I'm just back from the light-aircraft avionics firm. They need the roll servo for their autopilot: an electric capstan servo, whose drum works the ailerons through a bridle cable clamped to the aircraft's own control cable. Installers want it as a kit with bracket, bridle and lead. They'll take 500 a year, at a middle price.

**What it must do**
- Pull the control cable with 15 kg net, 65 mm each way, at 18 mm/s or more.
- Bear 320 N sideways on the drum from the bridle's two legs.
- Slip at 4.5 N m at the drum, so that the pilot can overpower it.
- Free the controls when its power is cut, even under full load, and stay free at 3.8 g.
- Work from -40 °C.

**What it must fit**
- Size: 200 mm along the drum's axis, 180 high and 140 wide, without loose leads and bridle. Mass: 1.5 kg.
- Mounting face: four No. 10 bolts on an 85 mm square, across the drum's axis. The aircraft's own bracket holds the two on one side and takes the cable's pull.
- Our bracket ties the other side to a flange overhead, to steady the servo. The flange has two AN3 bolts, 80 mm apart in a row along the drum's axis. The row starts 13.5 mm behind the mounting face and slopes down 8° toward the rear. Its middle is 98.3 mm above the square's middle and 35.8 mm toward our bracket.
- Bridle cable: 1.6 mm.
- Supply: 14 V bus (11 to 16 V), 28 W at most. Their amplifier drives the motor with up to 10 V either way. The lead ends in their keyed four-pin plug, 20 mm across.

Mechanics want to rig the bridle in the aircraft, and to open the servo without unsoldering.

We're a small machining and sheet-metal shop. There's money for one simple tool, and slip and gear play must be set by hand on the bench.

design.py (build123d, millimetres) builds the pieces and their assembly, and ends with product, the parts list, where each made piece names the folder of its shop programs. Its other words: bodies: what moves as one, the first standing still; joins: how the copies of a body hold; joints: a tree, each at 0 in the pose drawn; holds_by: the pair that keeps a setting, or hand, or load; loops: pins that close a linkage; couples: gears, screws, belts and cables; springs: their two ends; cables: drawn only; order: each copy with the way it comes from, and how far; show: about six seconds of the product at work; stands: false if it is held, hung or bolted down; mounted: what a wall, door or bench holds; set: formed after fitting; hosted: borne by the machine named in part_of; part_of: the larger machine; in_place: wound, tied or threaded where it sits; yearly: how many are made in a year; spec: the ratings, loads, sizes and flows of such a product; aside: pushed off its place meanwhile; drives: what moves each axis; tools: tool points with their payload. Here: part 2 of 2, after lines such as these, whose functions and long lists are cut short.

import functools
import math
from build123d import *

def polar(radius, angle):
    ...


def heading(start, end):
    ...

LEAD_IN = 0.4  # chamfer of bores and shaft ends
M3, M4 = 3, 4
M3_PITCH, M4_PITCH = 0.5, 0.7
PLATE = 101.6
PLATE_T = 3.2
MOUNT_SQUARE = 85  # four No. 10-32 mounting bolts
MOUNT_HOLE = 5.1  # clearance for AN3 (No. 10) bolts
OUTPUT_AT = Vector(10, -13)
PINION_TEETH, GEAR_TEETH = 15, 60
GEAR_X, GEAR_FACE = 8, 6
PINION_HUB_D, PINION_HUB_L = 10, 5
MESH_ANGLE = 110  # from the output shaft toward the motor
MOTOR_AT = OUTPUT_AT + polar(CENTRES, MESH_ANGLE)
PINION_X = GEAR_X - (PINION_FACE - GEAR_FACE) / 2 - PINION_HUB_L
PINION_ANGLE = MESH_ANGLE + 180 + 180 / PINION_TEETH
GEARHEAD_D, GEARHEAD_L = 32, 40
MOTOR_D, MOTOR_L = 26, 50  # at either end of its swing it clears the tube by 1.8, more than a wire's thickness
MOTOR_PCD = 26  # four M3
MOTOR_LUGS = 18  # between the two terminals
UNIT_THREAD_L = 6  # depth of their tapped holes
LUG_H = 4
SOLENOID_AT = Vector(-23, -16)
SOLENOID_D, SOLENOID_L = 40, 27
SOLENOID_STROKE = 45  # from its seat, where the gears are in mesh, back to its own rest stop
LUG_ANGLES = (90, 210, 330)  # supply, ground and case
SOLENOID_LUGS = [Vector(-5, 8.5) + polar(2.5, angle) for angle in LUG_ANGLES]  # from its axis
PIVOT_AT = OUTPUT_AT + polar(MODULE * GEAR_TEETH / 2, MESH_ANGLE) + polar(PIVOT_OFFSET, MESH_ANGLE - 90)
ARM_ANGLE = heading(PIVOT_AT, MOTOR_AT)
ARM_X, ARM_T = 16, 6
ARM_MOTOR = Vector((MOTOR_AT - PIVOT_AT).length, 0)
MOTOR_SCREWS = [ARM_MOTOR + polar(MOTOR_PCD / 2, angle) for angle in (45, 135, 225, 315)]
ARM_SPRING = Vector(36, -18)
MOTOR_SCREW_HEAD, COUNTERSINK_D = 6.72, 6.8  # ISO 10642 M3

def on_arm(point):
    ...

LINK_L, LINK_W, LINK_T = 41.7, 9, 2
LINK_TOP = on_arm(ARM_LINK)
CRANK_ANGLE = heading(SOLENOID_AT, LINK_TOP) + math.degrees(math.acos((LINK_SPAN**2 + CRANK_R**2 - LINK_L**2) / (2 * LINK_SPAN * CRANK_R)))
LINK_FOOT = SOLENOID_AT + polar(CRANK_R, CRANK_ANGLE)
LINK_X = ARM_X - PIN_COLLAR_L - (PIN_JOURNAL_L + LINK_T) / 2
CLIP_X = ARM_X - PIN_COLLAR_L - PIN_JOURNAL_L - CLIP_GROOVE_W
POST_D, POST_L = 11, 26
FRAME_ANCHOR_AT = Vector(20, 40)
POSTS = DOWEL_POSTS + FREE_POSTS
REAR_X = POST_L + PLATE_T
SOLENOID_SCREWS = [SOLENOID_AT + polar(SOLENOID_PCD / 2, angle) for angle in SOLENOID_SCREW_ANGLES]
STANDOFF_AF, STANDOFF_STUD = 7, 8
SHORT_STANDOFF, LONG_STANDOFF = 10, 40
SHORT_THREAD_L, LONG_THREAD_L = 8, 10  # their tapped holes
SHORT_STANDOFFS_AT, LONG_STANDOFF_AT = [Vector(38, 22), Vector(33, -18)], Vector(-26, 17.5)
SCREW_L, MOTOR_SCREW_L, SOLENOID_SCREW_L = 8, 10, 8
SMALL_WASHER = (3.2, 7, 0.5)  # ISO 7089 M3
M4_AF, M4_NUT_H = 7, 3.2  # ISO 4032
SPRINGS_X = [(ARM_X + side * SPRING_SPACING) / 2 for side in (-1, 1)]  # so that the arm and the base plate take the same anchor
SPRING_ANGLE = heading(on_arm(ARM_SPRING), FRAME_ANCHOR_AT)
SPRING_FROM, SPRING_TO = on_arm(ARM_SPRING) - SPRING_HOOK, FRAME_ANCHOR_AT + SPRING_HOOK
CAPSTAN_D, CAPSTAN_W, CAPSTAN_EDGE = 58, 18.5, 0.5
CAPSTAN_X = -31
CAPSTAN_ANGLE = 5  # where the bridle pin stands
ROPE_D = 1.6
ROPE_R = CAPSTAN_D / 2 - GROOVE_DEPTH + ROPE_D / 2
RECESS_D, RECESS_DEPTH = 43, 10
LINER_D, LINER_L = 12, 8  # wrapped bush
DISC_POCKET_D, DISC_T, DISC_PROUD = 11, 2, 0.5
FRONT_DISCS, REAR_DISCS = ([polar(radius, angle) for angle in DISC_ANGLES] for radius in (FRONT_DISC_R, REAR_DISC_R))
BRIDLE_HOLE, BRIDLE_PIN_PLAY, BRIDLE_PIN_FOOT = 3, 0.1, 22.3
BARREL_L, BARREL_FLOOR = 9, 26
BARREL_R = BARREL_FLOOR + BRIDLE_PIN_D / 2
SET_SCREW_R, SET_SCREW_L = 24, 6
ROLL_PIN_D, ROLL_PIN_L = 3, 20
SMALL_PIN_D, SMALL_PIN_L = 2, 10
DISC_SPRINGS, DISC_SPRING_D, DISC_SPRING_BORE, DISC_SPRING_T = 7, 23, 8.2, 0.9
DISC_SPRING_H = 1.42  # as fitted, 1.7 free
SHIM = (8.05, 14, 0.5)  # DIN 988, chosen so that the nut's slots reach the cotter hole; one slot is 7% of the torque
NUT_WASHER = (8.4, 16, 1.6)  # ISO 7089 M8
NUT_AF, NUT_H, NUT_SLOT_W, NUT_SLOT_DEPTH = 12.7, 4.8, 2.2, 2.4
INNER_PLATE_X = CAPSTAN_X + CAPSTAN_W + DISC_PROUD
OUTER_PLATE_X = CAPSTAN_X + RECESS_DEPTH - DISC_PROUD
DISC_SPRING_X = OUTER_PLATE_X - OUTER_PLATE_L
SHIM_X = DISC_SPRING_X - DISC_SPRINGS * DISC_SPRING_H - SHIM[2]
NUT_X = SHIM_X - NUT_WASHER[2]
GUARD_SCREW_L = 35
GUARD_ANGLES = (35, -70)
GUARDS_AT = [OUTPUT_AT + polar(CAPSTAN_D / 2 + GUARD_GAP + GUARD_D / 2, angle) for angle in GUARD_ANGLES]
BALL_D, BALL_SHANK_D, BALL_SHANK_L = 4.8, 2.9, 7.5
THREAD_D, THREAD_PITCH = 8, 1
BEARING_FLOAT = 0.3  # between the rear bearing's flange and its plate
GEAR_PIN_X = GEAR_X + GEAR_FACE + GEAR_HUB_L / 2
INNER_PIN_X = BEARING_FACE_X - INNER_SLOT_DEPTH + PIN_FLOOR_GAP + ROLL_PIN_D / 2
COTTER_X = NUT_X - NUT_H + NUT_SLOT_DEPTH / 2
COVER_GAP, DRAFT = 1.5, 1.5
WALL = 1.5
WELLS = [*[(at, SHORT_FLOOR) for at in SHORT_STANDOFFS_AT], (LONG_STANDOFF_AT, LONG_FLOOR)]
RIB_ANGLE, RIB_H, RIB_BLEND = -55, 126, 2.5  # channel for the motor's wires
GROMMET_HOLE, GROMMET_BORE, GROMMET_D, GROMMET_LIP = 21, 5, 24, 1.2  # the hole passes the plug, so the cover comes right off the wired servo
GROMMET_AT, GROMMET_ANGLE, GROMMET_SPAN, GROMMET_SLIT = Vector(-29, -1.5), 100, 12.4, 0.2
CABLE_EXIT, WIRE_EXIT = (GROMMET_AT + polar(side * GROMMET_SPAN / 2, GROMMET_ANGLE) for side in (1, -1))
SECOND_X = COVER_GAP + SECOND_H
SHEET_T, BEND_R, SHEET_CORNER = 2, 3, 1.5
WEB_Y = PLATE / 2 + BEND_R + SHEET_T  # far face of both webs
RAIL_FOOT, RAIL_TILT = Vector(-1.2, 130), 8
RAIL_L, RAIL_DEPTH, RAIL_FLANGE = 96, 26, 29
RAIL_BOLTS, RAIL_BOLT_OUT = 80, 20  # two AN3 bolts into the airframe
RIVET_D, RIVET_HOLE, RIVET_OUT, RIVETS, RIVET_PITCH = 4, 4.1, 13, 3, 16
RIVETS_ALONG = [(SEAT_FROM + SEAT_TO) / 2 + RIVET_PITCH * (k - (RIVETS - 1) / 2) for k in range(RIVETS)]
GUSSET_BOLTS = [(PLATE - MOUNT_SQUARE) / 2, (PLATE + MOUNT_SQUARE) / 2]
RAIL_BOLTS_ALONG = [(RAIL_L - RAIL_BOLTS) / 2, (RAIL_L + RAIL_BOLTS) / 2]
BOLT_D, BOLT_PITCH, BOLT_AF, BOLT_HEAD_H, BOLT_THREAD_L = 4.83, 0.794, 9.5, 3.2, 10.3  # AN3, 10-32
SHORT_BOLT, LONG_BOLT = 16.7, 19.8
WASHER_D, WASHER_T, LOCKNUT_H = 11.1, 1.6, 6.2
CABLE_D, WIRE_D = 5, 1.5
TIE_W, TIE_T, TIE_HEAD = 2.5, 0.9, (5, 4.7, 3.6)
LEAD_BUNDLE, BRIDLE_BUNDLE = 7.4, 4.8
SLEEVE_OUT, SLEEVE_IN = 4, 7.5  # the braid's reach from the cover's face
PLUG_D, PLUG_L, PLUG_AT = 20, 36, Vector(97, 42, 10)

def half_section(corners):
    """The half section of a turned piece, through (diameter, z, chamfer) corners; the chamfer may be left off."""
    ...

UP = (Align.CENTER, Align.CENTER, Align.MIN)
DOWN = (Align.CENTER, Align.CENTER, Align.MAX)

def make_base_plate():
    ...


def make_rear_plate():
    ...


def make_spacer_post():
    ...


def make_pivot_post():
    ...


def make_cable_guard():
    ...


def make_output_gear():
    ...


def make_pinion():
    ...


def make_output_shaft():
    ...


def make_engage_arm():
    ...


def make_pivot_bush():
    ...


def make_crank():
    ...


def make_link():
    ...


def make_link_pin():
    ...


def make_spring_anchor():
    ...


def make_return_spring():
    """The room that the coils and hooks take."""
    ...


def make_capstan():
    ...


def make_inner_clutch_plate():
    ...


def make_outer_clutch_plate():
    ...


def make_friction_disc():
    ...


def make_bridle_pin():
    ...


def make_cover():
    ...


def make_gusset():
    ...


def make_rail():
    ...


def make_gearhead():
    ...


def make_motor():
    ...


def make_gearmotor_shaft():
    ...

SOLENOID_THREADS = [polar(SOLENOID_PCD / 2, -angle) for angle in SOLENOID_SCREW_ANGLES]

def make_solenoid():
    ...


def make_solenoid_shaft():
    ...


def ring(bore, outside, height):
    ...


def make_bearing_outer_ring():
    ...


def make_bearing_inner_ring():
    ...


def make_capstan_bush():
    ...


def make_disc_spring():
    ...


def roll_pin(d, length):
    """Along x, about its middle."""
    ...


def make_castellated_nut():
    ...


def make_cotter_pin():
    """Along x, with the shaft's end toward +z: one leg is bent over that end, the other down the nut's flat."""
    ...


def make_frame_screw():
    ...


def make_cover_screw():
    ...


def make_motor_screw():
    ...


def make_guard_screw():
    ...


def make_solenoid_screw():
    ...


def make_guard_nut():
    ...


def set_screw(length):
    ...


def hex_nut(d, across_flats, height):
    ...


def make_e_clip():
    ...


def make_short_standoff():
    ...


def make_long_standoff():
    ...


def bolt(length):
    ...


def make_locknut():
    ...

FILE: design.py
def make_rivet():
    grip, head, high = 2 * SHEET_T, 1.75 * RIVET_D, 0.6 * RIVET_D
    with BuildPart() as rivet:
        with BuildSketch(Plane.XZ):
            with BuildLine():
                Polyline((head / 2, 0), (RIVET_D / 2, 0), (RIVET_D / 2, -grip), (head / 2, -grip))
                TangentArc((0, high), (head / 2, 0), tangent=(1, 0))
                TangentArc((0, -grip - high), (head / 2, -grip), tangent=(1, 0))
                Line((0, high), (0, -grip - high))
            make_face()
        revolve(axis=Axis.Z)
    return rivet.part


def make_grommet():
    """Slit from one edge through both bores, so that it closes round the leads from the side."""
    with BuildPart() as grommet:
        with Locations((0, 0, GROMMET_LIP / 2), (0, 0, -WALL - GROMMET_LIP / 2)):
            Cylinder(GROMMET_D / 2, GROMMET_LIP)
        fillet(grommet.edges().filter_by(GeomType.CIRCLE), 0.4 * GROMMET_LIP)
        Cylinder(GROMMET_HOLE / 2, WALL, align=DOWN)
        with GridLocations(GROMMET_SPAN, 0, 2, 1):
            Hole(GROMMET_BORE / 2)
        with Locations((GROMMET_SPAN / 2, 0)):
            Box(GROMMET_D, GROMMET_SLIT, GROMMET_D, align=(Align.MAX, Align.CENTER, Align.CENTER), mode=Mode.SUBTRACT)
    return grommet.part


def make_braid_sleeve():
    """It lines the grommet; its loose end hangs toward -y."""
    with BuildPart() as sleeve:
        for z, y, wide, high in ((3, -3.2, 3.5, 1.2), (7, -5, 5.5, 4.5), (11, -7.2, 6, 5.5), (13.5, -8.5, 3, 2.5)):
            with BuildSketch(Plane.XY.offset(z)):
                with Locations((0, y)):
                    Ellipse(wide / 2, high / 2)
        loft()
        with Locations((0, 0, SLEEVE_OUT)):
            Cylinder(GROMMET_BORE / 2, SLEEVE_OUT + SLEEVE_IN, align=DOWN)
            Cylinder(GROMMET_BORE / 2 + 0.6, 2, align=DOWN)
            Cylinder(GROMMET_BORE / 2 - 0.4, SLEEVE_OUT + SLEEVE_IN, align=DOWN, mode=Mode.SUBTRACT)
    return sleeve.part


def cable_tie(bundle, span=0):
    """Closed round a bundle along z, or round two that lie span apart along x; its head is toward -y."""
    with BuildPart() as tie:
        with Locations((0, -bundle / 2 - 0.1, 0)):
            Box(TIE_HEAD[0], TIE_HEAD[2], TIE_HEAD[1], align=(Align.CENTER, Align.MAX, Align.CENTER))
        fillet(tie.edges(), 0.6)
        with BuildSketch():
            SlotOverall(span + bundle + 2 * TIE_T, bundle + 2 * TIE_T)
            SlotOverall(span + bundle, bundle, mode=Mode.SUBTRACT)
        extrude(amount=TIE_W / 2, both=True)
    return tie.part


def make_ball_end():
    with BuildPart() as end:
        Sphere(BALL_D / 2)
        Cone(BALL_SHANK_D / 2 + 0.2, BALL_SHANK_D / 2, BALL_SHANK_L, align=UP)
        Hole(ROPE_D / 2)
    return end.part


def make_plug():
    """The leads enter at z = 0; the pins point to +z, inside the keyed shell."""
    shell = PLUG_L - 8
    with BuildPart() as plug:
        revolve(half_section([(8, 0), (15, 0, 1), (15, 2), (PLUG_D - 2, 5), (PLUG_D - 2, 18), (PLUG_D, 18, 0.5), (PLUG_D, shell, 0.5), (14, shell), (14, PLUG_L, 0.5),
                              (12, PLUG_L), (12, shell), (0, shell), (0, 6), (8, 6)]), Axis.Z)
        with Locations((0, 0, shell)):
            with PolarLocations(3.2, 4, 45):
                Cylinder(0.5, 6, align=UP)
            with Locations((0, 5.7)):
                Box(1.6, 1.4, 7, align=UP)  # key
    return plug.part


# Places

FRAME = Plane((0, 0, PLATE / 2), x_dir=(0, 1, 0), z_dir=(1, 0, 0)).location
WEB = Plane((0, WEB_Y, 0), x_dir=(1, 0, 0), z_dir=(0, -1, 0)).location
RAIL = WEB * Location(RAIL_FOOT, -RAIL_TILT)
FLIP = Rot(180, 0, 0)
MIDDLE = Vector()


def place(point, station, turn=0):
    return FRAME * Location((point.X, point.Y, station), turn)


def spot(point, station):
    return [station, point.X, point.Y + PLATE / 2]


def on_shaft(station):
    return place(OUTPUT_AT, station, MESH_ANGLE)


def in_rail(along, up, out):
    """A fastener's place in a flange of the rail, its head upward."""
    return RAIL * Location((along, up, out), (-90, 0, 0))


def toward(origin, direction, across=(0, 1, 0)):
    direction = Vector(direction).normalized()
    return Plane(origin, x_dir=Vector(across) - direction * Vector(across).dot(direction), z_dir=direction).location


ARM = place(PIVOT_AT, ARM_X, ARM_ANGLE)
GEARMOTOR = ARM * Pos(ARM_MOTOR.X, 0, ARM_T) * FLIP
CAPSTAN = place(OUTPUT_AT, CAPSTAN_X, CAPSTAN_ANGLE)
MOUNT_BOLTS_AT = [Vector(MOUNT_SQUARE / 2, height - PLATE / 2) for height in GUSSET_BOLTS]
RAIL_BOLT_PLACES = [in_rail(along, RAIL_DEPTH, RAIL_BOLT_OUT) for along in RAIL_BOLTS_ALONG]
RAIL_NUTS = [at * Pos(0, 0, LOCKNUT_H - LONG_BOLT) * FLIP for at in RAIL_BOLT_PLACES]
NEAR_TIE, FAR_TIE = toward((90.5, -33, 53.6), (1, 0, 0.05)), toward((146, 34.5, 25), (0.85, -0.35, 0.4))
BRIDLE_TIE = toward((-57, 44, 73.6), (-0.85, 0, -0.53))
BALL_ENDS = [toward((-61.6, 41.8, 71.2), (-1, -0.1, -0.15)), toward((-49, 46.5, 20.5), (1, 0, -0.25))]
PLUG = toward(PLUG_AT, (-1, 0, 0))
CLAMP_BUNDLE, CLAMP_SPAN = 8.1, 5  # the tie that grips the grey cable inside the cover
CLAMP_ANGLE = heading(LONG_STANDOFF_AT, CABLE_EXIT)
CLAMP_X = 47
MOTOR_TIE_X, MOTOR_TIE_ANGLE = 67.5, 305  # it binds both cores to the motor, in line with the tube's rib, and takes their flexing off the terminals
SLEEVE_TIE_X = SECOND_X - WALL - GROMMET_LIP - TIE_HEAD[1] / 2  # it grips the white wires, and a pull brings it against the grommet

if __name__ == "__main__":
    post, guard, link_pin, anchor, disc = make_spacer_post(), make_cable_guard(), make_link_pin(), make_spring_anchor(), make_friction_disc()
    outer_ring, inner_ring, disc_spring = make_bearing_outer_ring(), make_bearing_inner_ring(), make_disc_spring()
    big_pin, small_pin, e_clip = roll_pin(ROLL_PIN_D, ROLL_PIN_L), roll_pin(SMALL_PIN_D, SMALL_PIN_L), make_e_clip()
    frame_screw, motor_screw, solenoid_screw = make_frame_screw(), make_motor_screw(), make_solenoid_screw()
    solenoid_washer, short_standoff, standoff_nut = ring(*SMALL_WASHER), make_short_standoff(), hex_nut(M4, M4_AF, M4_NUT_H)
    guard_screw, guard_nut, return_spring = make_guard_screw(), make_guard_nut(), make_return_spring()
    short_bolt, long_bolt, washer, locknut, rivet = bolt(SHORT_BOLT), bolt(LONG_BOLT), ring(MOUNT_HOLE, WASHER_D, WASHER_T), make_locknut(), make_rivet()
    cover_screw, lead_tie, ball_end = make_cover_screw(), cable_tie(LEAD_BUNDLE), make_ball_end()
    assembly = Compound(children=[
        place(MIDDLE, -PLATE_T) * make_base_plate(),  # Base plate-1
        place(MIDDLE, POST_L) * make_rear_plate(),  # Rear plate-1
        place(PIVOT_AT, POST_L / 2) * make_pivot_post(),  # Pivot post-1
        *[place(at, POST_L / 2) * post for at in POSTS[1:]],  # Spacer post
        *[place(at, -PLATE_T) * FLIP * frame_screw for at in POSTS],  # Frame screw
        *[place(at, REAR_X) * frame_screw for at in POSTS],  # Frame screw
        *[place(at, -PLATE_T) * FLIP * guard for at in GUARDS_AT],  # Cable guard
        *[place(at, CAPSTAN_X) * FLIP * guard_screw for at in GUARDS_AT],  # Guard screw
        *[place(at, 0) * guard_nut for at in GUARDS_AT],  # Guard nut
        on_shaft(0) * FLIP * outer_ring,  # Bearing outer ring-1
        on_shaft(0) * FLIP * inner_ring,  # Bearing inner ring-1
        on_shaft(POST_L - BEARING_FLOAT) * outer_ring,  # Bearing outer ring-2
        on_shaft(POST_L - BEARING_FLOAT) * inner_ring,  # Bearing inner ring-2
        on_shaft(0) * make_output_shaft(),  # Output shaft-1
        on_shaft(GEAR_X) * make_output_gear(),  # Output gear-1
        *[on_shaft(x) * big_pin for x in (GEAR_PIN_X, INNER_PIN_X)],  # Roll pin
        on_shaft(INNER_PLATE_X) * make_inner_clutch_plate(),  # Inner clutch plate-1
        on_shaft(OUTER_PLATE_X) * FLIP * make_outer_clutch_plate(),  # Outer clutch plate-1
        *[on_shaft(DISC_SPRING_X - (k + k % 2) * DISC_SPRING_H) * Rot(180 * (1 - k % 2), 0, 0) * disc_spring for k in range(DISC_SPRINGS)],  # Disc spring
        on_shaft(SHIM_X) * ring(*SHIM),  # Clutch shim-1
        on_shaft(NUT_X) * ring(*NUT_WASHER),  # Clutch washer-1
        on_shaft(NUT_X) * FLIP * make_castellated_nut(),  # Castellated nut-1
        on_shaft(COTTER_X) * FLIP * make_cotter_pin(),  # Cotter pin-1
        CAPSTAN * make_capstan(),  # Capstan-1
        CAPSTAN * Pos(0, 0, CAPSTAN_W - LINER_L - LEAD_IN) * make_capstan_bush(),  # Capstan bush-1
        *[CAPSTAN * Pos(at.X, at.Y, CAPSTAN_W + DISC_PROUD - DISC_T) * disc for at in REAR_DISCS],  # Friction disc
        *[CAPSTAN * Pos(at.X, at.Y, RECESS_DEPTH - DISC_PROUD + DISC_T) * FLIP * disc for at in FRONT_DISCS],  # Friction disc
        CAPSTAN * Location((BRIDLE_PIN_FOOT, 0, (CAPSTAN_W + BRIDLE_PIN_PLAY) / 2), (0, 90, 0)) * make_bridle_pin(),  # Bridle pin-1
        CAPSTAN * Pos(SET_SCREW_R, 0, (CAPSTAN_W - BRIDLE_HOLE) / 2 + BRIDLE_PIN_PLAY - SET_SCREW_L) * FLIP * set_screw(SET_SCREW_L),  # Bridle set screw-1
        *[at * ball_end for at in BALL_ENDS],  # Ball end
        BRIDLE_TIE * Rot(0, 0, 215) * cable_tie(BRIDLE_BUNDLE),  # Bridle tie-1
        ARM * make_engage_arm(),  # Engage arm-1
        ARM * make_pivot_bush(),  # Pivot bush-1
        *[place(at, ARM_X) * link_pin for at in (LINK_TOP, LINK_FOOT)],  # Link pin
        place(on_arm(ARM_SPRING), ARM_X) * anchor,  # Spring anchor-1
        place(FRAME_ANCHOR_AT, 0) * FLIP * anchor,  # Spring anchor-2
        GEARMOTOR * make_gearhead(),  # Gearhead-1
        GEARMOTOR * Pos(0, 0, -GEARHEAD_L) * make_motor(),  # Motor-1
        *[ARM * Pos(at.X, at.Y, (COUNTERSINK_D - MOTOR_SCREW_HEAD) / 2) * FLIP * motor_screw for at in MOTOR_SCREWS],  # Motor screw
        place(MOTOR_AT, ARM_X + ARM_T, PINION_ANGLE) * FLIP * make_gearmotor_shaft(),  # Gearmotor shaft-1
        place(MOTOR_AT, PINION_X, PINION_ANGLE) * make_pinion(),  # Pinion-1
        place(MOTOR_AT, PINION_X + PINION_HUB_L / 2, PINION_ANGLE) * small_pin,  # Small roll pin-1
        place(MOTOR_AT + polar(WIRE_D / 2, RIB_ANGLE), MOTOR_TIE_X, MOTOR_TIE_ANGLE) * cable_tie(MOTOR_D + WIRE_D),  # Motor tie-1
        place(SOLENOID_AT, REAR_X) * FLIP * make_solenoid(),  # Solenoid-1
        *[place(at, POST_L) * FLIP * solenoid_washer for at in SOLENOID_SCREWS],  # Solenoid washer
        *[place(at, POST_L - SMALL_WASHER[2]) * FLIP * solenoid_screw for at in SOLENOID_SCREWS],  # Solenoid screw
        place(SOLENOID_AT, REAR_X, CRANK_ANGLE + 90) * FLIP * make_solenoid_shaft(),  # Solenoid shaft-1
        place(SOLENOID_AT, ARM_X, CRANK_ANGLE) * make_crank(),  # Crank-1
        place(SOLENOID_AT, ARM_X + ARM_T / 2, CRANK_ANGLE + 90) * small_pin,  # Small roll pin-2
        place(LINK_FOOT, LINK_X, heading(LINK_FOOT, LINK_TOP)) * make_link(),  # Link-1
        *[place(at, CLIP_X) * e_clip for at in (LINK_TOP, LINK_FOOT)],  # E-clip
        *[place(SPRING_FROM, x, SPRING_ANGLE) * Rot(0, 90, 90) * return_spring for x in SPRINGS_X],  # Return spring
        *[place(at, REAR_X) * short_standoff for at in SHORT_STANDOFFS_AT],  # Short standoff
        *[place(at, POST_L) * FLIP * standoff_nut for at in SHORT_STANDOFFS_AT],  # Standoff nut
        place(LONG_STANDOFF_AT, REAR_X, CLAMP_ANGLE) * make_long_standoff(),  # Long standoff-1
        place(LONG_STANDOFF_AT, POST_L) * FLIP * frame_screw,  # Frame screw-9
        place(LONG_STANDOFF_AT + polar(CLAMP_SPAN / 2, CLAMP_ANGLE), CLAMP_X, CLAMP_ANGLE + 180) * cable_tie(CLAMP_BUNDLE, CLAMP_SPAN),  # Lead clamp tie-1
        place(MIDDLE, COVER_GAP) * make_cover(),  # Cover-1
        *[place(at, COVER_GAP + floor) * cover_screw for at, floor in WELLS],  # Cover screw
        place(GROMMET_AT, SECOND_X, GROMMET_ANGLE) * make_grommet(),  # Grommet-1
        place(WIRE_EXIT, SECOND_X) * make_braid_sleeve(),  # Braid sleeve-1
        place(WIRE_EXIT, SLEEVE_TIE_X) * cable_tie(GROMMET_BORE),  # Sleeve tie-1
        NEAR_TIE * lead_tie,  # Lead tie-1
        FAR_TIE * Rot(0, 0, -20) * lead_tie,  # Lead tie-2
        PLUG * make_plug(),  # Plug-1
        WEB * make_gusset(),  # Gusset-1
        RAIL * make_rail(),  # Rail-1
        *[in_rail(along, SHEET_T, SHEET_T - RIVET_OUT) * rivet for along in RIVETS_ALONG],  # Rivet
        *[place(at, -PLATE_T - SHEET_T - WASHER_T, 30) * FLIP * short_bolt for at in MOUNT_BOLTS_AT],  # Mounting bolt
        *[place(at, x) * washer for x in (-PLATE_T - SHEET_T - WASHER_T, 0) for at in MOUNT_BOLTS_AT],  # Washer
        *[place(at, WASHER_T) * locknut for at in MOUNT_BOLTS_AT],  # Locknut
        *[at * long_bolt for at in RAIL_BOLT_PLACES],  # Rail bolt
        *[at * FLIP * washer for at in RAIL_NUTS],  # Washer
        *[at * locknut for at in RAIL_NUTS],  # Locknut
    ])

# Cables

def copies(name, *numbers):
    return [f"{name}-{n}" for n in numbers]


def cable(d, finish, *runs):
    """runs: (body, points). A point with six numbers carries its own direction; the others follow their neighbours."""
    points = [(body, point) for body, run in runs for point in run]
    spots = [Vector(*point[:3]) for _, point in points]
    through = []
    for k, (body, point) in enumerate(points):
        before, after = spots[max(k - 1, 0)], spots[min(k + 1, len(spots) - 1)]
        way = Vector(*point[3:]) if len(point) > 3 else sum(step.normalized() for step in (spots[k] - before, after - spots[k]) if step.length)
        through.append([body, list(spots[k]), list(way.normalized())])
    return {"d": d, "finish": finish, "through": through}


def along(location, x=0, y=0, z=0, way=(0, 0, 1)):
    """A point of a cable in a piece's own coordinates, with its direction there."""
    point = (location * Pos(x, y, z)).position
    return (*point, *((location * Pos(Vector(x, y, z) + Vector(way))).position - point))


def from_barrel(side):
    return [along(CAPSTAN, BARREL_R, side * y, (CAPSTAN_W + BRIDLE_PIN_PLAY) / 2, (0, side, 0)) for y in (0, BARREL_L / 2)]


BRIDLE = [
    [*from_barrel(1), (-22.5, 39.3, 50.7), (-25.3, 44, 54.8), (-29.5, 46, 60), (-33.6, 44.5, 67), (-38.6, 43, 76.5), (-45, 43, 81), (-50.5, 43, 80),
     along(BRIDLE_TIE, -0.9, 0.9), (-60.6, 43.5, 61), (-60, 44, 47.5), (-53, 45, 30.5), (-36, 61, 24), (-20, 72, 30), (-14.5, 70, 46), (-15, 55, 63), (-23, 42.5, 74),
     (-38, 40.5, 75.2), (-50, 41.5, 73.6), along(BRIDLE_TIE, -0.9, -0.9), along(BALL_ENDS[0], z=-1), along(BALL_ENDS[0], z=BALL_SHANK_L + 2)],
    [*from_barrel(-1), (-21.7, 40.5, 29.8), (-21.5, 47, 28), (-20.5, 52.5, 33), (-21, 53, 47), (-25, 49, 59.5), (-29.2, 48, 69), (-35.7, 48, 75.8), (-43.5, 48, 79),
     (-51, 46.5, 77), along(BRIDLE_TIE, 0.9, -0.9), (-61, 47, 60), (-60, 48, 46), (-53, 50, 29), (-33, 56, 20.5), (-17, 60, 28), (-11, 60, 48), (-11.5, 54, 68), (-24, 46, 81),
     (-34, 45.5, 81.6), (-43, 45.5, 80.5), along(BRIDLE_TIE, 0.9, 0.9), (-64.3, 45.5, 68.2), (-71, 46, 57.7), (-73.7, 46, 46.5), (-72.2, 46, 35.2), (-66.5, 46, 26.8), (-60, 46, 23.4),
     along(BALL_ENDS[1], z=-1), along(BALL_ENDS[1], z=BALL_SHANK_L + 2)],
]

CLAMPED = LONG_STANDOFF_AT + polar(STANDOFF_AF / 2 + CABLE_D / 2 + 0.1, CLAMP_ANGLE)
JACKET_END = CLAMP_X - 4

GREY_CABLE = [(*spot(CLAMPED, JACKET_END), 1, 0, 0), (*spot(CLAMPED, CLAMP_X + 1), 1, 0, 0), (*spot(CABLE_EXIT, SECOND_X - 1), 1, 0, 0), (82, -32, 54.4), along(NEAR_TIE, -1.1), (104, -34, 54.3),
              (121, -30.5, 55.2), (137.5, -22, 54.6), (153, -6, 50.5), (160, 14, 42.5), (156, 28.5, 33), along(FAR_TIE, 1.1, way=(0, 0, -1)), (131, 40.5, 18.5), (115, 42, 12.7), along(PLUG, -1, z=1), along(PLUG, -1, z=6)]


def motor_core(side):
    """From the plug through the grey jacket, with slack over the solenoid, then under the tie and along the motor to a terminal."""
    lane = polar(0.8 * side, RIB_ANGLE + 90)
    on_motor = MOTOR_AT + polar((MOTOR_D + WIRE_D) / 2, RIB_ANGLE) + lane
    lug = MOTOR_AT + polar(-side * MOTOR_LUGS / 2, ARM_ANGLE)
    back = ARM_X + ARM_T + GEARHEAD_L + MOTOR_L
    lay = polar(0.8 * side, CLAMP_ANGLE)
    jacket = [(x, y + lay.X, z + lay.Y, *[-part for part in way]) for x, y, z, *way in reversed(GREY_CABLE)]
    start = CLAMPED + lay
    bend = polar(1, CLAMP_ANGLE + 90)
    return cable(WIRE_D, "white", ("frame", [*jacket, (*spot(start + bend * 4.8, JACKET_END - 4.8), 0, bend.X, bend.Y), (*spot(start + bend * 9.6, JACKET_END), 1, 0, 0),
                                             spot(Vector(-18, 7) + lane, 54), spot(Vector(-11, -3) + lane, 60 + side)]),
                 ("arm", [spot(Vector(1, -3) + lane, 62 + side), (*spot(on_motor, MOTOR_TIE_X), 1, 0, 0), (*spot(on_motor, back + LUG_H), 1, 0, 0),
                          spot((lug + on_motor) / 2, back + LUG_H + 8 - side), (*spot(lug, back + LUG_H), -1, 0, 0)]))


def white_wire(k):
    """From a lug of the solenoid through the braid, and along the grey cable to the plug."""
    lane, tied = polar(1, LUG_ANGLES[k]), polar(2.9, 32 * (k - 1)) - Vector(0.1, 0)
    rise = 1.5 * (1 - k)
    return cable(WIRE_D, "white", ("frame", [
        (*spot(SOLENOID_AT + SOLENOID_LUGS[k], REAR_X + SOLENOID_L + LUG_H), 1, 0, 0), (*spot(WIRE_EXIT + lane, SECOND_X - SLEEVE_IN), 1, 0, 0), (*spot(WIRE_EXIT + lane, SECOND_X + 3), 1, 0, 0),
        (84, -28 + lane.X, 47.5 + lane.Y), along(NEAR_TIE, tied.X, tied.Y), (101, -28, 56.5 - rise), (114.5, -24, 59.5 - rise), (129.5, -17.5, 59 - rise), (144.5, -5, 54.5 - rise), (153, 8, 48 - rise),
        (155, 21, 38 - rise), along(FAR_TIE, -tied.X, tied.Y, way=(0, 0, -1)), (138, 40.5 + lane.X, 17.5 + lane.Y),
        (128, 45.8 + lane.X, 15.3 + lane.Y), (116, 46.5 + lane.X, 11.5 + lane.Y), along(PLUG, 2.4, rise, 1), along(PLUG, 2.4, rise, 6)]))


def thread(male, d, pitch, start, end, at=(0, 0)):
    return {"male": male, "d": d, "pitch": pitch, "from": [*at, start], "to": [*at, end]}


def made(folder, material, finish):
    return {"folder": folder, "material": material, "finish": finish}


def bought(name, material, finish, grams, **more):
    return {"bought": name, "material": material, "finish": finish, "grams": grams, **more}


ALUMINIUM, STAINLESS, GEAR_STEEL, SHEET = "aluminium 6061-T6", "stainless steel 303", "case-hardening steel 16MnCr5", "aluminium 5052-H32"
CLUTCH_STEEL, LINK_STEEL, SPRING_STEEL, BRONZE, PLASTIC, MOULDING = "steel C45", "steel DC01", "stainless steel 304", "phosphor bronze", "acetal (POM)", "PC-ABS V0"
SHAFT_STEEL, SWAGE_STEEL = "stainless steel 420", "stainless steel 304"
GEARMOTOR_NAME = "planetary gear motor 32 mm, 200:1, brushed with suppression capacitors, wound for 10 V, 29 rpm, 1.3 N m, 1.1 A, ball bearings for 250 N"
SOLENOID_NAME = ("rotary solenoid 40 mm, 14 V, 12 W continuous, 45 degrees, shaft on ball bearings, with diode and pick-and-hold current regulator for 11 to 16 V: "
                 "20 W and 0.12 N m until it seats, then 9 W and 0.18 N m holding")
BEARING_NAME = "flanged ball bearing F6900-ZZ C3, 10 x 22 x 6"
YELLOW_PLATE, NICKEL_PLATE, BEIGE = "#c9ae6b zinc steel", "#c4b590 nickel steel", "#c8bba2 paint"
FRAME_SCREW = bought("flanged button head screw ISO 7380-2 M4x8, thread lock", "steel 10.9", "zinc steel", 1.4, threads=[thread(True, M4, M4_PITCH, 0, -SCREW_L)])
SPRING_STACK = copies("Disc spring", *range(1, DISC_SPRINGS + 1))
X, BACK, FRONT = [1, 0, 0], [1, 0, 0], [-1, 0, 0]
RAIL_UP = [math.sin(math.radians(RAIL_TILT)), 0, math.cos(math.radians(RAIL_TILT))]


def across(angle):
    return [0, math.cos(math.radians(angle)), math.sin(math.radians(angle))]


def put(names, way, travel):
    return {"put": [names] if isinstance(names, str) else names, "from": way, "travel": travel}


def an3(dash, length):
    return bought(f"hexagon bolt AN3-{dash}A, 10-32", "alloy steel", "#cfc29e zinc steel", 4.5, threads=[thread(True, BOLT_D, BOLT_PITCH, BOLT_THREAD_L - length, -length)])


def nylon_tie(length=100):
    return bought(f"cable tie 2.5 x {length}, nylon, 80 N", "pa66", "black plastic", 0.3, flexible=True)


product = {
    "name": "Autopilot capstan servo",
    "yearly": 500,
    "part_of": "aircraft autopilot",
    # The motor's, solenoid's and standoffs' threads and the bridle's set screw are set with thread locker, which isn't listed
    "pieces": {
        "Base plate": made("base_plate", ALUMINIUM, "#c9bca3 anodised aluminium"),
        "Rear plate": made("rear_plate", ALUMINIUM, "#c9bca3 anodised aluminium"),
        "Spacer post": made("spacer_post", ALUMINIUM, "anodised aluminium"),
        "Pivot post": made("pivot_post", STAINLESS, "stainless steel"),
        "Cable guard": made("cable_guard", STAINLESS, "stainless steel"),
        "Output shaft": made("output_shaft", SHAFT_STEEL, "stainless steel"),
        "Output gear": made("output_gear", GEAR_STEEL, "blackened steel, greased"),
        "Pinion": made("pinion", GEAR_STEEL, "blackened steel, greased"),
        "Engage arm": made("engage_arm", ALUMINIUM, "anodised aluminium"),
        "Pivot bush": made("pivot_bush", BRONZE, "bronze"),
        "Crank": made("crank", ALUMINIUM, "anodised aluminium"),
        "Link": made("link", LINK_STEEL, YELLOW_PLATE),
        "Link pin": made("link_pin", STAINLESS, "stainless steel"),
        "Spring anchor": made("spring_anchor", STAINLESS, "stainless steel"),
        "Return spring": made("return_spring", SPRING_STEEL, "stainless steel"),
        "Capstan": made("capstan", ALUMINIUM, "#e2d8c2 anodised aluminium"),
        "Inner clutch plate": made("inner_clutch_plate", CLUTCH_STEEL, NICKEL_PLATE),
        "Outer clutch plate": made("outer_clutch_plate", CLUTCH_STEEL, NICKEL_PLATE),
        "Friction disc": made("friction_disc", PLASTIC, "white plastic"),
        "Bridle pin": made("bridle_pin", SWAGE_STEEL, "stainless steel") | {"set": True},
        "Cover": made("cover", MOULDING, "#1c1d20 plastic"),
        "Gusset": made("gusset", SHEET, BEIGE),
        "Rail": made("rail", SHEET, BEIGE),
        "Gearhead": bought(GEARMOTOR_NAME, "steel", "steel", 160, threads=[thread(False, M3, M3_PITCH, 0, -UNIT_THREAD_L, tuple(polar(MOTOR_PCD / 2, a))[:2]) for a in (45, 135, 225, 315)]),
        "Motor": bought(GEARMOTOR_NAME, "zinc steel", "grey zinc steel", 130),
        "Gearmotor shaft": bought(GEARMOTOR_NAME, "steel C45", "steel", 7),
        "Solenoid": bought(SOLENOID_NAME, "iron and copper", YELLOW_PLATE, 195, threads=[thread(False, M3, M3_PITCH, 0, -UNIT_THREAD_L, (at.X, at.Y)) for at in SOLENOID_THREADS]),
        "Solenoid shaft": bought(SOLENOID_NAME, "steel C45", "steel", 6),
        "Bearing outer ring": bought(BEARING_NAME, "bearing steel 100Cr6", "steel", 8),
        "Bearing inner ring": bought(BEARING_NAME, "bearing steel 100Cr6", "steel", 3),
        "Capstan bush": bought("wrapped composite bush 10 x 12 x 8", "mild steel strip with sintered bronze and PTFE lining", "tin-plated steel", 2.1),
        "Disc spring": bought("Belleville disc spring to DIN 2093, 23 x 8.2 x 0.9, 1.7 high free, 640 N as fitted", "spring steel 51CrV4", "zinc steel", 2.6),
        "Roll pin": bought("slotted spring pin ISO 8752 3 x 20, heavy duty, 6.32 kN", "spring steel", "oiled spring steel", 0.66, flexible=True),
        "Small roll pin": bought("slotted spring pin ISO 8752 2 x 10, heavy duty, 2.82 kN", "spring steel", "oiled spring steel", 0.15, flexible=True),
        "Clutch shim": bought("shim ring 8 x 14 x 0.5, steel, DIN 988", "steel strip, cold rolled", "steel", 0.4),
        "Clutch washer": {"bought": "ISO7089 M8"},
        "Castellated nut": bought("castellated shear nut M8x1, 12.7 across flats", "steel", YELLOW_PLATE, 2.7, threads=[thread(False, THREAD_D, THREAD_PITCH, 0, NUT_H)]),
        "Cotter pin": bought("opened split pin ISO1234 2 x 16, stainless steel", "stainless steel", "stainless steel", 0.2, flexible=True),
        "Bridle set screw": {"bought": f"ISO4026 M3x{SET_SCREW_L}"},
        "Guard screw": bought("socket cap screw ISO 4762 M4x35, nylon patch", "steel 10.9", "zinc steel", 4.3, threads=[thread(True, M4, M4_PITCH, 20 - GUARD_SCREW_L, -GUARD_SCREW_L)]),
        "Guard nut": {"bought": "CLINCH M4"},
        "Motor screw": {"bought": f"ISO10642 M3x{MOTOR_SCREW_L}"},
        "Solenoid screw": {"bought": f"ISO4762 M3x{SOLENOID_SCREW_L}"},
        "Solenoid washer": {"bought": "ISO7089 M3"},
        "E-clip": {"bought": "DIN6799 3.2"},
        "Frame screw": FRAME_SCREW,
        "Cover screw": FRAME_SCREW | {"bought": "button head screw ISO 7380-1 M4x8, black, nylon patch", "finish": "blackened steel", "grams": 1.2},
        "Short standoff": bought("male-female hexagon standoff M4 x 10 + 8, 7 across flats, brass", "brass", "brass", 3.61, threads=[
            thread(True, M4, M4_PITCH, 0, -STANDOFF_STUD), thread(False, M4, M4_PITCH, SHORT_STANDOFF, SHORT_STANDOFF - SHORT_THREAD_L)]),
        "Standoff nut": {"bought": "ISO4032 M4"},
        "Long standoff": bought("hexagon standoff M4 x 40, female-female, 7 across flats, brass", "brass", "brass", 12.78, threads=[
            thread(False, M4, M4_PITCH, 0, LONG_THREAD_L), thread(False, M4, M4_PITCH, LONG_STANDOFF, LONG_STANDOFF - LONG_THREAD_L)]),
        "Grommet": bought("split rubber grommet for a 21 mm hole, with two 5 mm bores, 1.5 mm panel", "rubber", "black rubber", 1.7, flexible=True),
        "Braid sleeve": bought("braided sleeve 5 mm", "polyester", "black fabric", 0.4, flexible=True),
        "Lead tie": nylon_tie(),
        "Lead clamp tie": nylon_tie(),
        "Sleeve tie": nylon_tie(),
        "Motor tie": nylon_tie(140),
        "Bridle tie": nylon_tie(),
        "Plug": bought("keyed four-pin cable plug, 5 A", "phenolic and brass", "black plastic", 14),
        "Ball end": bought("swaged ball and shank terminal MS20664C2", "stainless steel", "stainless steel", 0.7),
        "Rivet": {"bought": f"RIVET {RIVET_D}x{2 * SHEET_T}", "material": "aluminium", "finish": "aluminium"},
        "Mounting bolt": an3(5, SHORT_BOLT),
        "Rail bolt": an3(6, LONG_BOLT) | {"hosted": True},  # it goes through the airframe into its own nut; until then bolt and washer hang loose in the rail
        "Washer": bought("washer AN960-10", "steel", YELLOW_PLATE, 0.9),
        "Locknut": bought("nylon-insert locknut AN365-1032", "steel", "zinc steel", 2.3, threads=[thread(False, BOLT_D, BOLT_PITCH, 0, LOCKNUT_H)]),
    },
    "bodies": {
        "frame": ["Base plate-1"],
        "shaft": ["Output shaft-1", "Output gear-1", *copies("Roll pin", 1, 2), *copies("Bearing inner ring", 1, 2), "Inner clutch plate-1", "Outer clutch plate-1",
                  *SPRING_STACK, "Clutch shim-1", "Clutch washer-1", "Castellated nut-1", "Cotter pin-1"],
        # The bridle is coiled and tied as shipped, and turns with the capstan; rigged, its legs wrap the drum by 330 and 390 degrees
        "capstan": ["Capstan-1", "Capstan bush-1", *copies("Friction disc", *range(1, 7)), "Bridle pin-1", "Bridle set screw-1", *copies("Ball end", 1, 2), "Bridle tie-1"],
        "arm": ["Engage arm-1", "Pivot bush-1", "Link pin-1", "Spring anchor-1", "E-clip-1", "Gearhead-1", "Motor-1", "Motor tie-1", *copies("Motor screw", 1, 2, 3, 4)],
        "pinion": ["Pinion-1", "Gearmotor shaft-1", "Small roll pin-1"],
        "crank": ["Crank-1", "Solenoid shaft-1", "Small roll pin-2", "Link pin-2", "E-clip-2"],
        "link": ["Link-1"],
    },
    # The bridle pin and the ball ends are swaged to the rope, and the plug is soldered to its wires; a cable takes no join
    # The wrapped bush and the roll pins are sold oversize, and are drawn as fitted
    "joins": [
        ["Bearing outer ring-1", "Base plate-1", "press"], *[[name, "Base plate-1", "press"] for name in copies("Guard nut", 1, 2)],
        *[[name, "Output shaft-1", "press"] for name in ("Bearing inner ring-2", *copies("Roll pin", 1, 2))],
        *[[name, "Capstan-1", "press"] for name in copies("Friction disc", *range(1, 7))],
        ["Roll pin-1", "Output gear-1", "press"], ["Capstan bush-1", "Capstan-1", "press"],
        *[[name, "Engage arm-1", "press"] for name in ("Pivot bush-1", "Link pin-1", "Spring anchor-1")], ["Link pin-2", "Crank-1", "press"], ["Spring anchor-2", "Base plate-1", "press"],
        ["Small roll pin-1", "Pinion-1", "press"], ["Small roll pin-1", "Gearmotor shaft-1", "press"],
        ["Small roll pin-2", "Crank-1", "press"], ["Small roll pin-2", "Solenoid shaft-1", "press"],
        ["Lead clamp tie-1", "Long standoff-1", "tie"], ["Sleeve tie-1", "Braid sleeve-1", "tie"], ["Motor tie-1", "Motor-1", "tie"], ["Grommet-1", "Cover-1", "snap"],
    ],
    "joints": [
        {"name": "output", "type": "hinge", "on": "frame", "moves": "shaft", "at": spot(OUTPUT_AT, POST_L / 2), "axis": X},  # endless; rigged, the aircraft's control stops leave it 150 degrees each way
        {"name": "slip", "type": "hinge", "on": "shaft", "moves": "capstan", "at": spot(OUTPUT_AT, CAPSTAN_X + CAPSTAN_W / 2), "axis": X, "holds_by": ["Friction disc-1", "Inner clutch plate-1"]},
        {"name": "release", "type": "hinge", "on": "frame", "moves": "crank", "at": spot(SOLENOID_AT, REAR_X), "axis": FRONT, "range": [0, SOLENOID_STROKE]},  # both stops lie inside the solenoid
        {"name": "link", "type": "hinge", "on": "crank", "moves": "link", "at": spot(LINK_FOOT, LINK_X + LINK_T / 2), "axis": X},
        {"name": "arm", "type": "hinge", "on": "frame", "moves": "arm", "at": spot(PIVOT_AT, POST_L / 2), "axis": FRONT},
        {"name": "motor", "type": "hinge", "on": "arm", "moves": "pinion", "at": spot(MOTOR_AT, ARM_X + ARM_T), "axis": X},
    ],
    "loops": [{"between": ["link", "arm"], "at": spot(LINK_TOP, LINK_X + LINK_T / 2), "axis": X}],
    # The motor drives the output, and only while the gears are in mesh: released, the shaft runs free of it
    "couples": [{"follows": "motor", "drive": "output", "ratio": -GEAR_TEETH / PINION_TEETH, "between": ["Pinion-1", "Output gear-1"]}],
    "springs": [{"copy": f"Return spring-{n}", "from": ["arm", spot(SPRING_FROM, x)], "to": ["frame", spot(SPRING_TO, x)]} for n, x in enumerate(SPRINGS_X, 1)],
    "drives": [
        {"joint": "output", "by": ["Gearhead-1", "Gearmotor shaft-1"], "rated": 5, "peak": 7.5, "speed": 43, "brake": False},  # at the shaft; the clutch passes 4.5 to the capstan
        {"joint": "release", "by": ["Solenoid-1", "Solenoid shaft-1"], "rated": 0.12, "peak": 0.18, "speed": 600, "brake": False},  # starting and holding torque; it pulls one way only
    ],
    "tools": [{"on": "Capstan-1", "at": list(along(CAPSTAN, ROPE_R, 0, CAPSTAN_W / 2)[:3]), "payload_kg": 15}],
    # Supply: the aircraft's 14 V bus, through its 5 A breaker and the master switch, 2 A at most. Amplifier and gyros sit in the panel; the servo has no board or sensor.
    # Motor: the amplifier's output, -10 to +10 V, 1.1 A rated, on pins C and D, through the shielded grey cable and its two 20 AWG cores.
    # Solenoid: 14 V, 1.5 A while it pulls in and the motor runs free, 0.65 A seated, on pin A and ground pin B, through two white 20 AWG wires; the third bonds its case to pin B, which also takes the grey cable's shield.
    # Stop: the master switch, or the control-wheel button's relay, cuts pin A, and the springs lift the pinion out of mesh.
    "cables": [
        *[cable(ROPE_D, "#6f7070 steel", ("capstan", leg)) for leg in BRIDLE],
        cable(CABLE_D, "#c9cbcc plastic", ("frame", GREY_CABLE)),
        *[motor_core(side) for side in (1, -1)],
        *[white_wire(k) for k in range(len(SOLENOID_LUGS))],
    ],
    "order": [
        {"group": "front", "steps": [
            {"put": ["Base plate-1"]},
            put(["Bearing outer ring-1", "Bearing inner ring-1", "Spring anchor-2", *copies("Guard nut", 1, 2)], BACK, 10)]},
        {"group": "lever", "steps": [
            {"put": ["Crank-1"]},
            put("Link pin-2", FRONT, 10)]},
        {"group": "drive", "steps": [
            {"put": ["Engage arm-1"]},
            put(["Pivot bush-1", "Link pin-1", "Spring anchor-1"], FRONT, 15),
            put(["Gearhead-1", "Motor-1", "Gearmotor shaft-1"], BACK, 25),
            put(copies("Motor screw", 1, 2, 3, 4), FRONT, 25),
            put("Pinion-1", FRONT, 16),
            put("Small roll pin-1", across(PINION_ANGLE), 14)]},
        {"group": "output", "steps": [
            {"put": ["Output shaft-1"]},
            put("Output gear-1", BACK, 28),
            put("Roll pin-1", across(MESH_ANGLE), 40),
            put(["Bearing outer ring-2", "Bearing inner ring-2"], BACK, 12)]},
        {"group": "drum", "steps": [
            {"put": ["Capstan-1"]},
            put(["Capstan bush-1", *copies("Friction disc", 1, 2, 3)], BACK, 15),
            put(copies("Friction disc", 4, 5, 6), FRONT, 15),
            put("Bridle pin-1", across(CAPSTAN_ANGLE), 12),  # it comes with the rope and the ball ends on it
            put("Bridle set screw-1", FRONT, 10)]},
        {"group": "bracket", "steps": [
            {"put": ["Gusset-1"]},
            put("Rail-1", RAIL_UP, 10),
            put(copies("Rivet", 1, 2, 3), RAIL_UP, 12),
            put(copies("Rail bolt", 1, 2), RAIL_UP, 24),
            put(copies("Washer", 5, 6), [-v for v in RAIL_UP], 12),
            put(copies("Locknut", 3, 4), [-v for v in RAIL_UP], 10)]},
        {"put": ["Rear plate-1"]},
        put(["Solenoid-1", "Solenoid shaft-1"], BACK, 18),
        put(copies("Solenoid washer", 1, 2), FRONT, 15),
        put(copies("Solenoid screw", 1, 2), FRONT, 20),
        put("@lever", FRONT, 10),
        put("Small roll pin-2", across(CRANK_ANGLE - 90), 14),
        put(["Pivot post-1", *copies("Spacer post", 1, 2, 3)], FRONT, 10),
        put(copies("Frame screw", 5, 6, 7, 8), BACK, 12),
        put([*copies("Short standoff", 1, 2), "Long standoff-1"], BACK, 10),
        put([*copies("Standoff nut", 1, 2), "Frame screw-9"], FRONT, 12),
        put("@drive", FRONT, 125),
        put("Link-1", FRONT, 8),
        put(copies("E-clip", 1, 2), across(180), 6),
        put("@output", FRONT, 36),
        put("@front", FRONT, 55),
        put(copies("Frame screw", 1, 2, 3, 4), FRONT, 12),  # the backlash is set and the teeth are greased next
        put(copies("Return spring", 1, 2), across(SPRING_ANGLE + 90), 25),  # each is hooked on one anchor and stretched onto the other
        put("Roll pin-2", across(MESH_ANGLE), 20),
        put("Inner clutch plate-1", FRONT, 46),
        put("@drum", FRONT, 40),
        put("Outer clutch plate-1", FRONT, 28),
        *[put(name, FRONT, 24) for name in (*SPRING_STACK, "Clutch shim-1", "Clutch washer-1", "Castellated nut-1")],
        {"put": ["Cotter pin-1"], "in_place": "opened"},
        *[put(f"Cable guard-{n}", across(angle), 12) for n, angle in enumerate(GUARD_ANGLES, 1)],
        put(copies("Guard screw", 1, 2), FRONT, 40),
        {"put": ["Braid sleeve-1"], "in_place": "threaded"},
        {"put": ["Lead clamp tie-1", "Sleeve tie-1", "Motor tie-1"], "in_place": "tied"},
        put("Plug-1", [0, 1, 0], 30),  # the servo is tested through it while still open
        put("Cover-1", BACK, 120) | {"aside": {"Plug-1": [0, 15, 0]}},  # plug and leads pass through the grommet's empty hole
        put("Grommet-1", BACK, 25),
        put(copies("Cover screw", 1, 2, 3), BACK, 12),
        put("@bracket", [0, 1, 0], 30),
        put(copies("Washer", 1, 2), FRONT, 5),
        put(copies("Mounting bolt", 1, 2), FRONT, 20),
        *[{"put": [name], "path": [[12, 0, 0], [0, 0, rise]]} for name, rise in (("Washer-3", -20), ("Washer-4", 20), ("Locknut-1", -20), ("Locknut-2", 20))],
        put(copies("Ball end", 1, 2), FRONT, 15),  # swaged on before the bridle is fitted
        {"put": [*copies("Lead tie", 1, 2), "Bridle tie-1"], "in_place": "tied"},
    ],
    "show": [
        {"move": {"release": SOLENOID_STROKE}, "seconds": 0.5},
        {"move": {"release": 0}, "seconds": 0.5},
        {"move": {"output": 150}, "seconds": 1.5},
        {"move": {"output": -150}, "seconds": 2},
        {"move": {"slip": 60}, "seconds": 0.7},
        {"move": {"output": -60}, "seconds": 0.8},
    ],
    "stands": False,
    "mounted": ["Rail-1", *copies("Rail bolt", 1, 2), "Base plate-1"],  # the airframe takes the rail's two bolts and, by a bracket of its own, the plate's two free holes
    "spec": {
        "grams": 1230,
        "volts": 14, "watts": 28,
        "mates": [["Base plate-1", f"holes {MOUNT_SQUARE}"], ["Rail-1", f"holes {RAIL_BOLTS}"]],
        "loads": [{"joint": "output", "newton_metres": 4.5},  # the clutch slips
                  {"on": "Capstan-1", "newtons": 320, "way": [0, 1, 0], "at": spot(OUTPUT_AT, CAPSTAN_X + CAPSTAN_W / 2)}],  # both legs of the bridle
    },
}
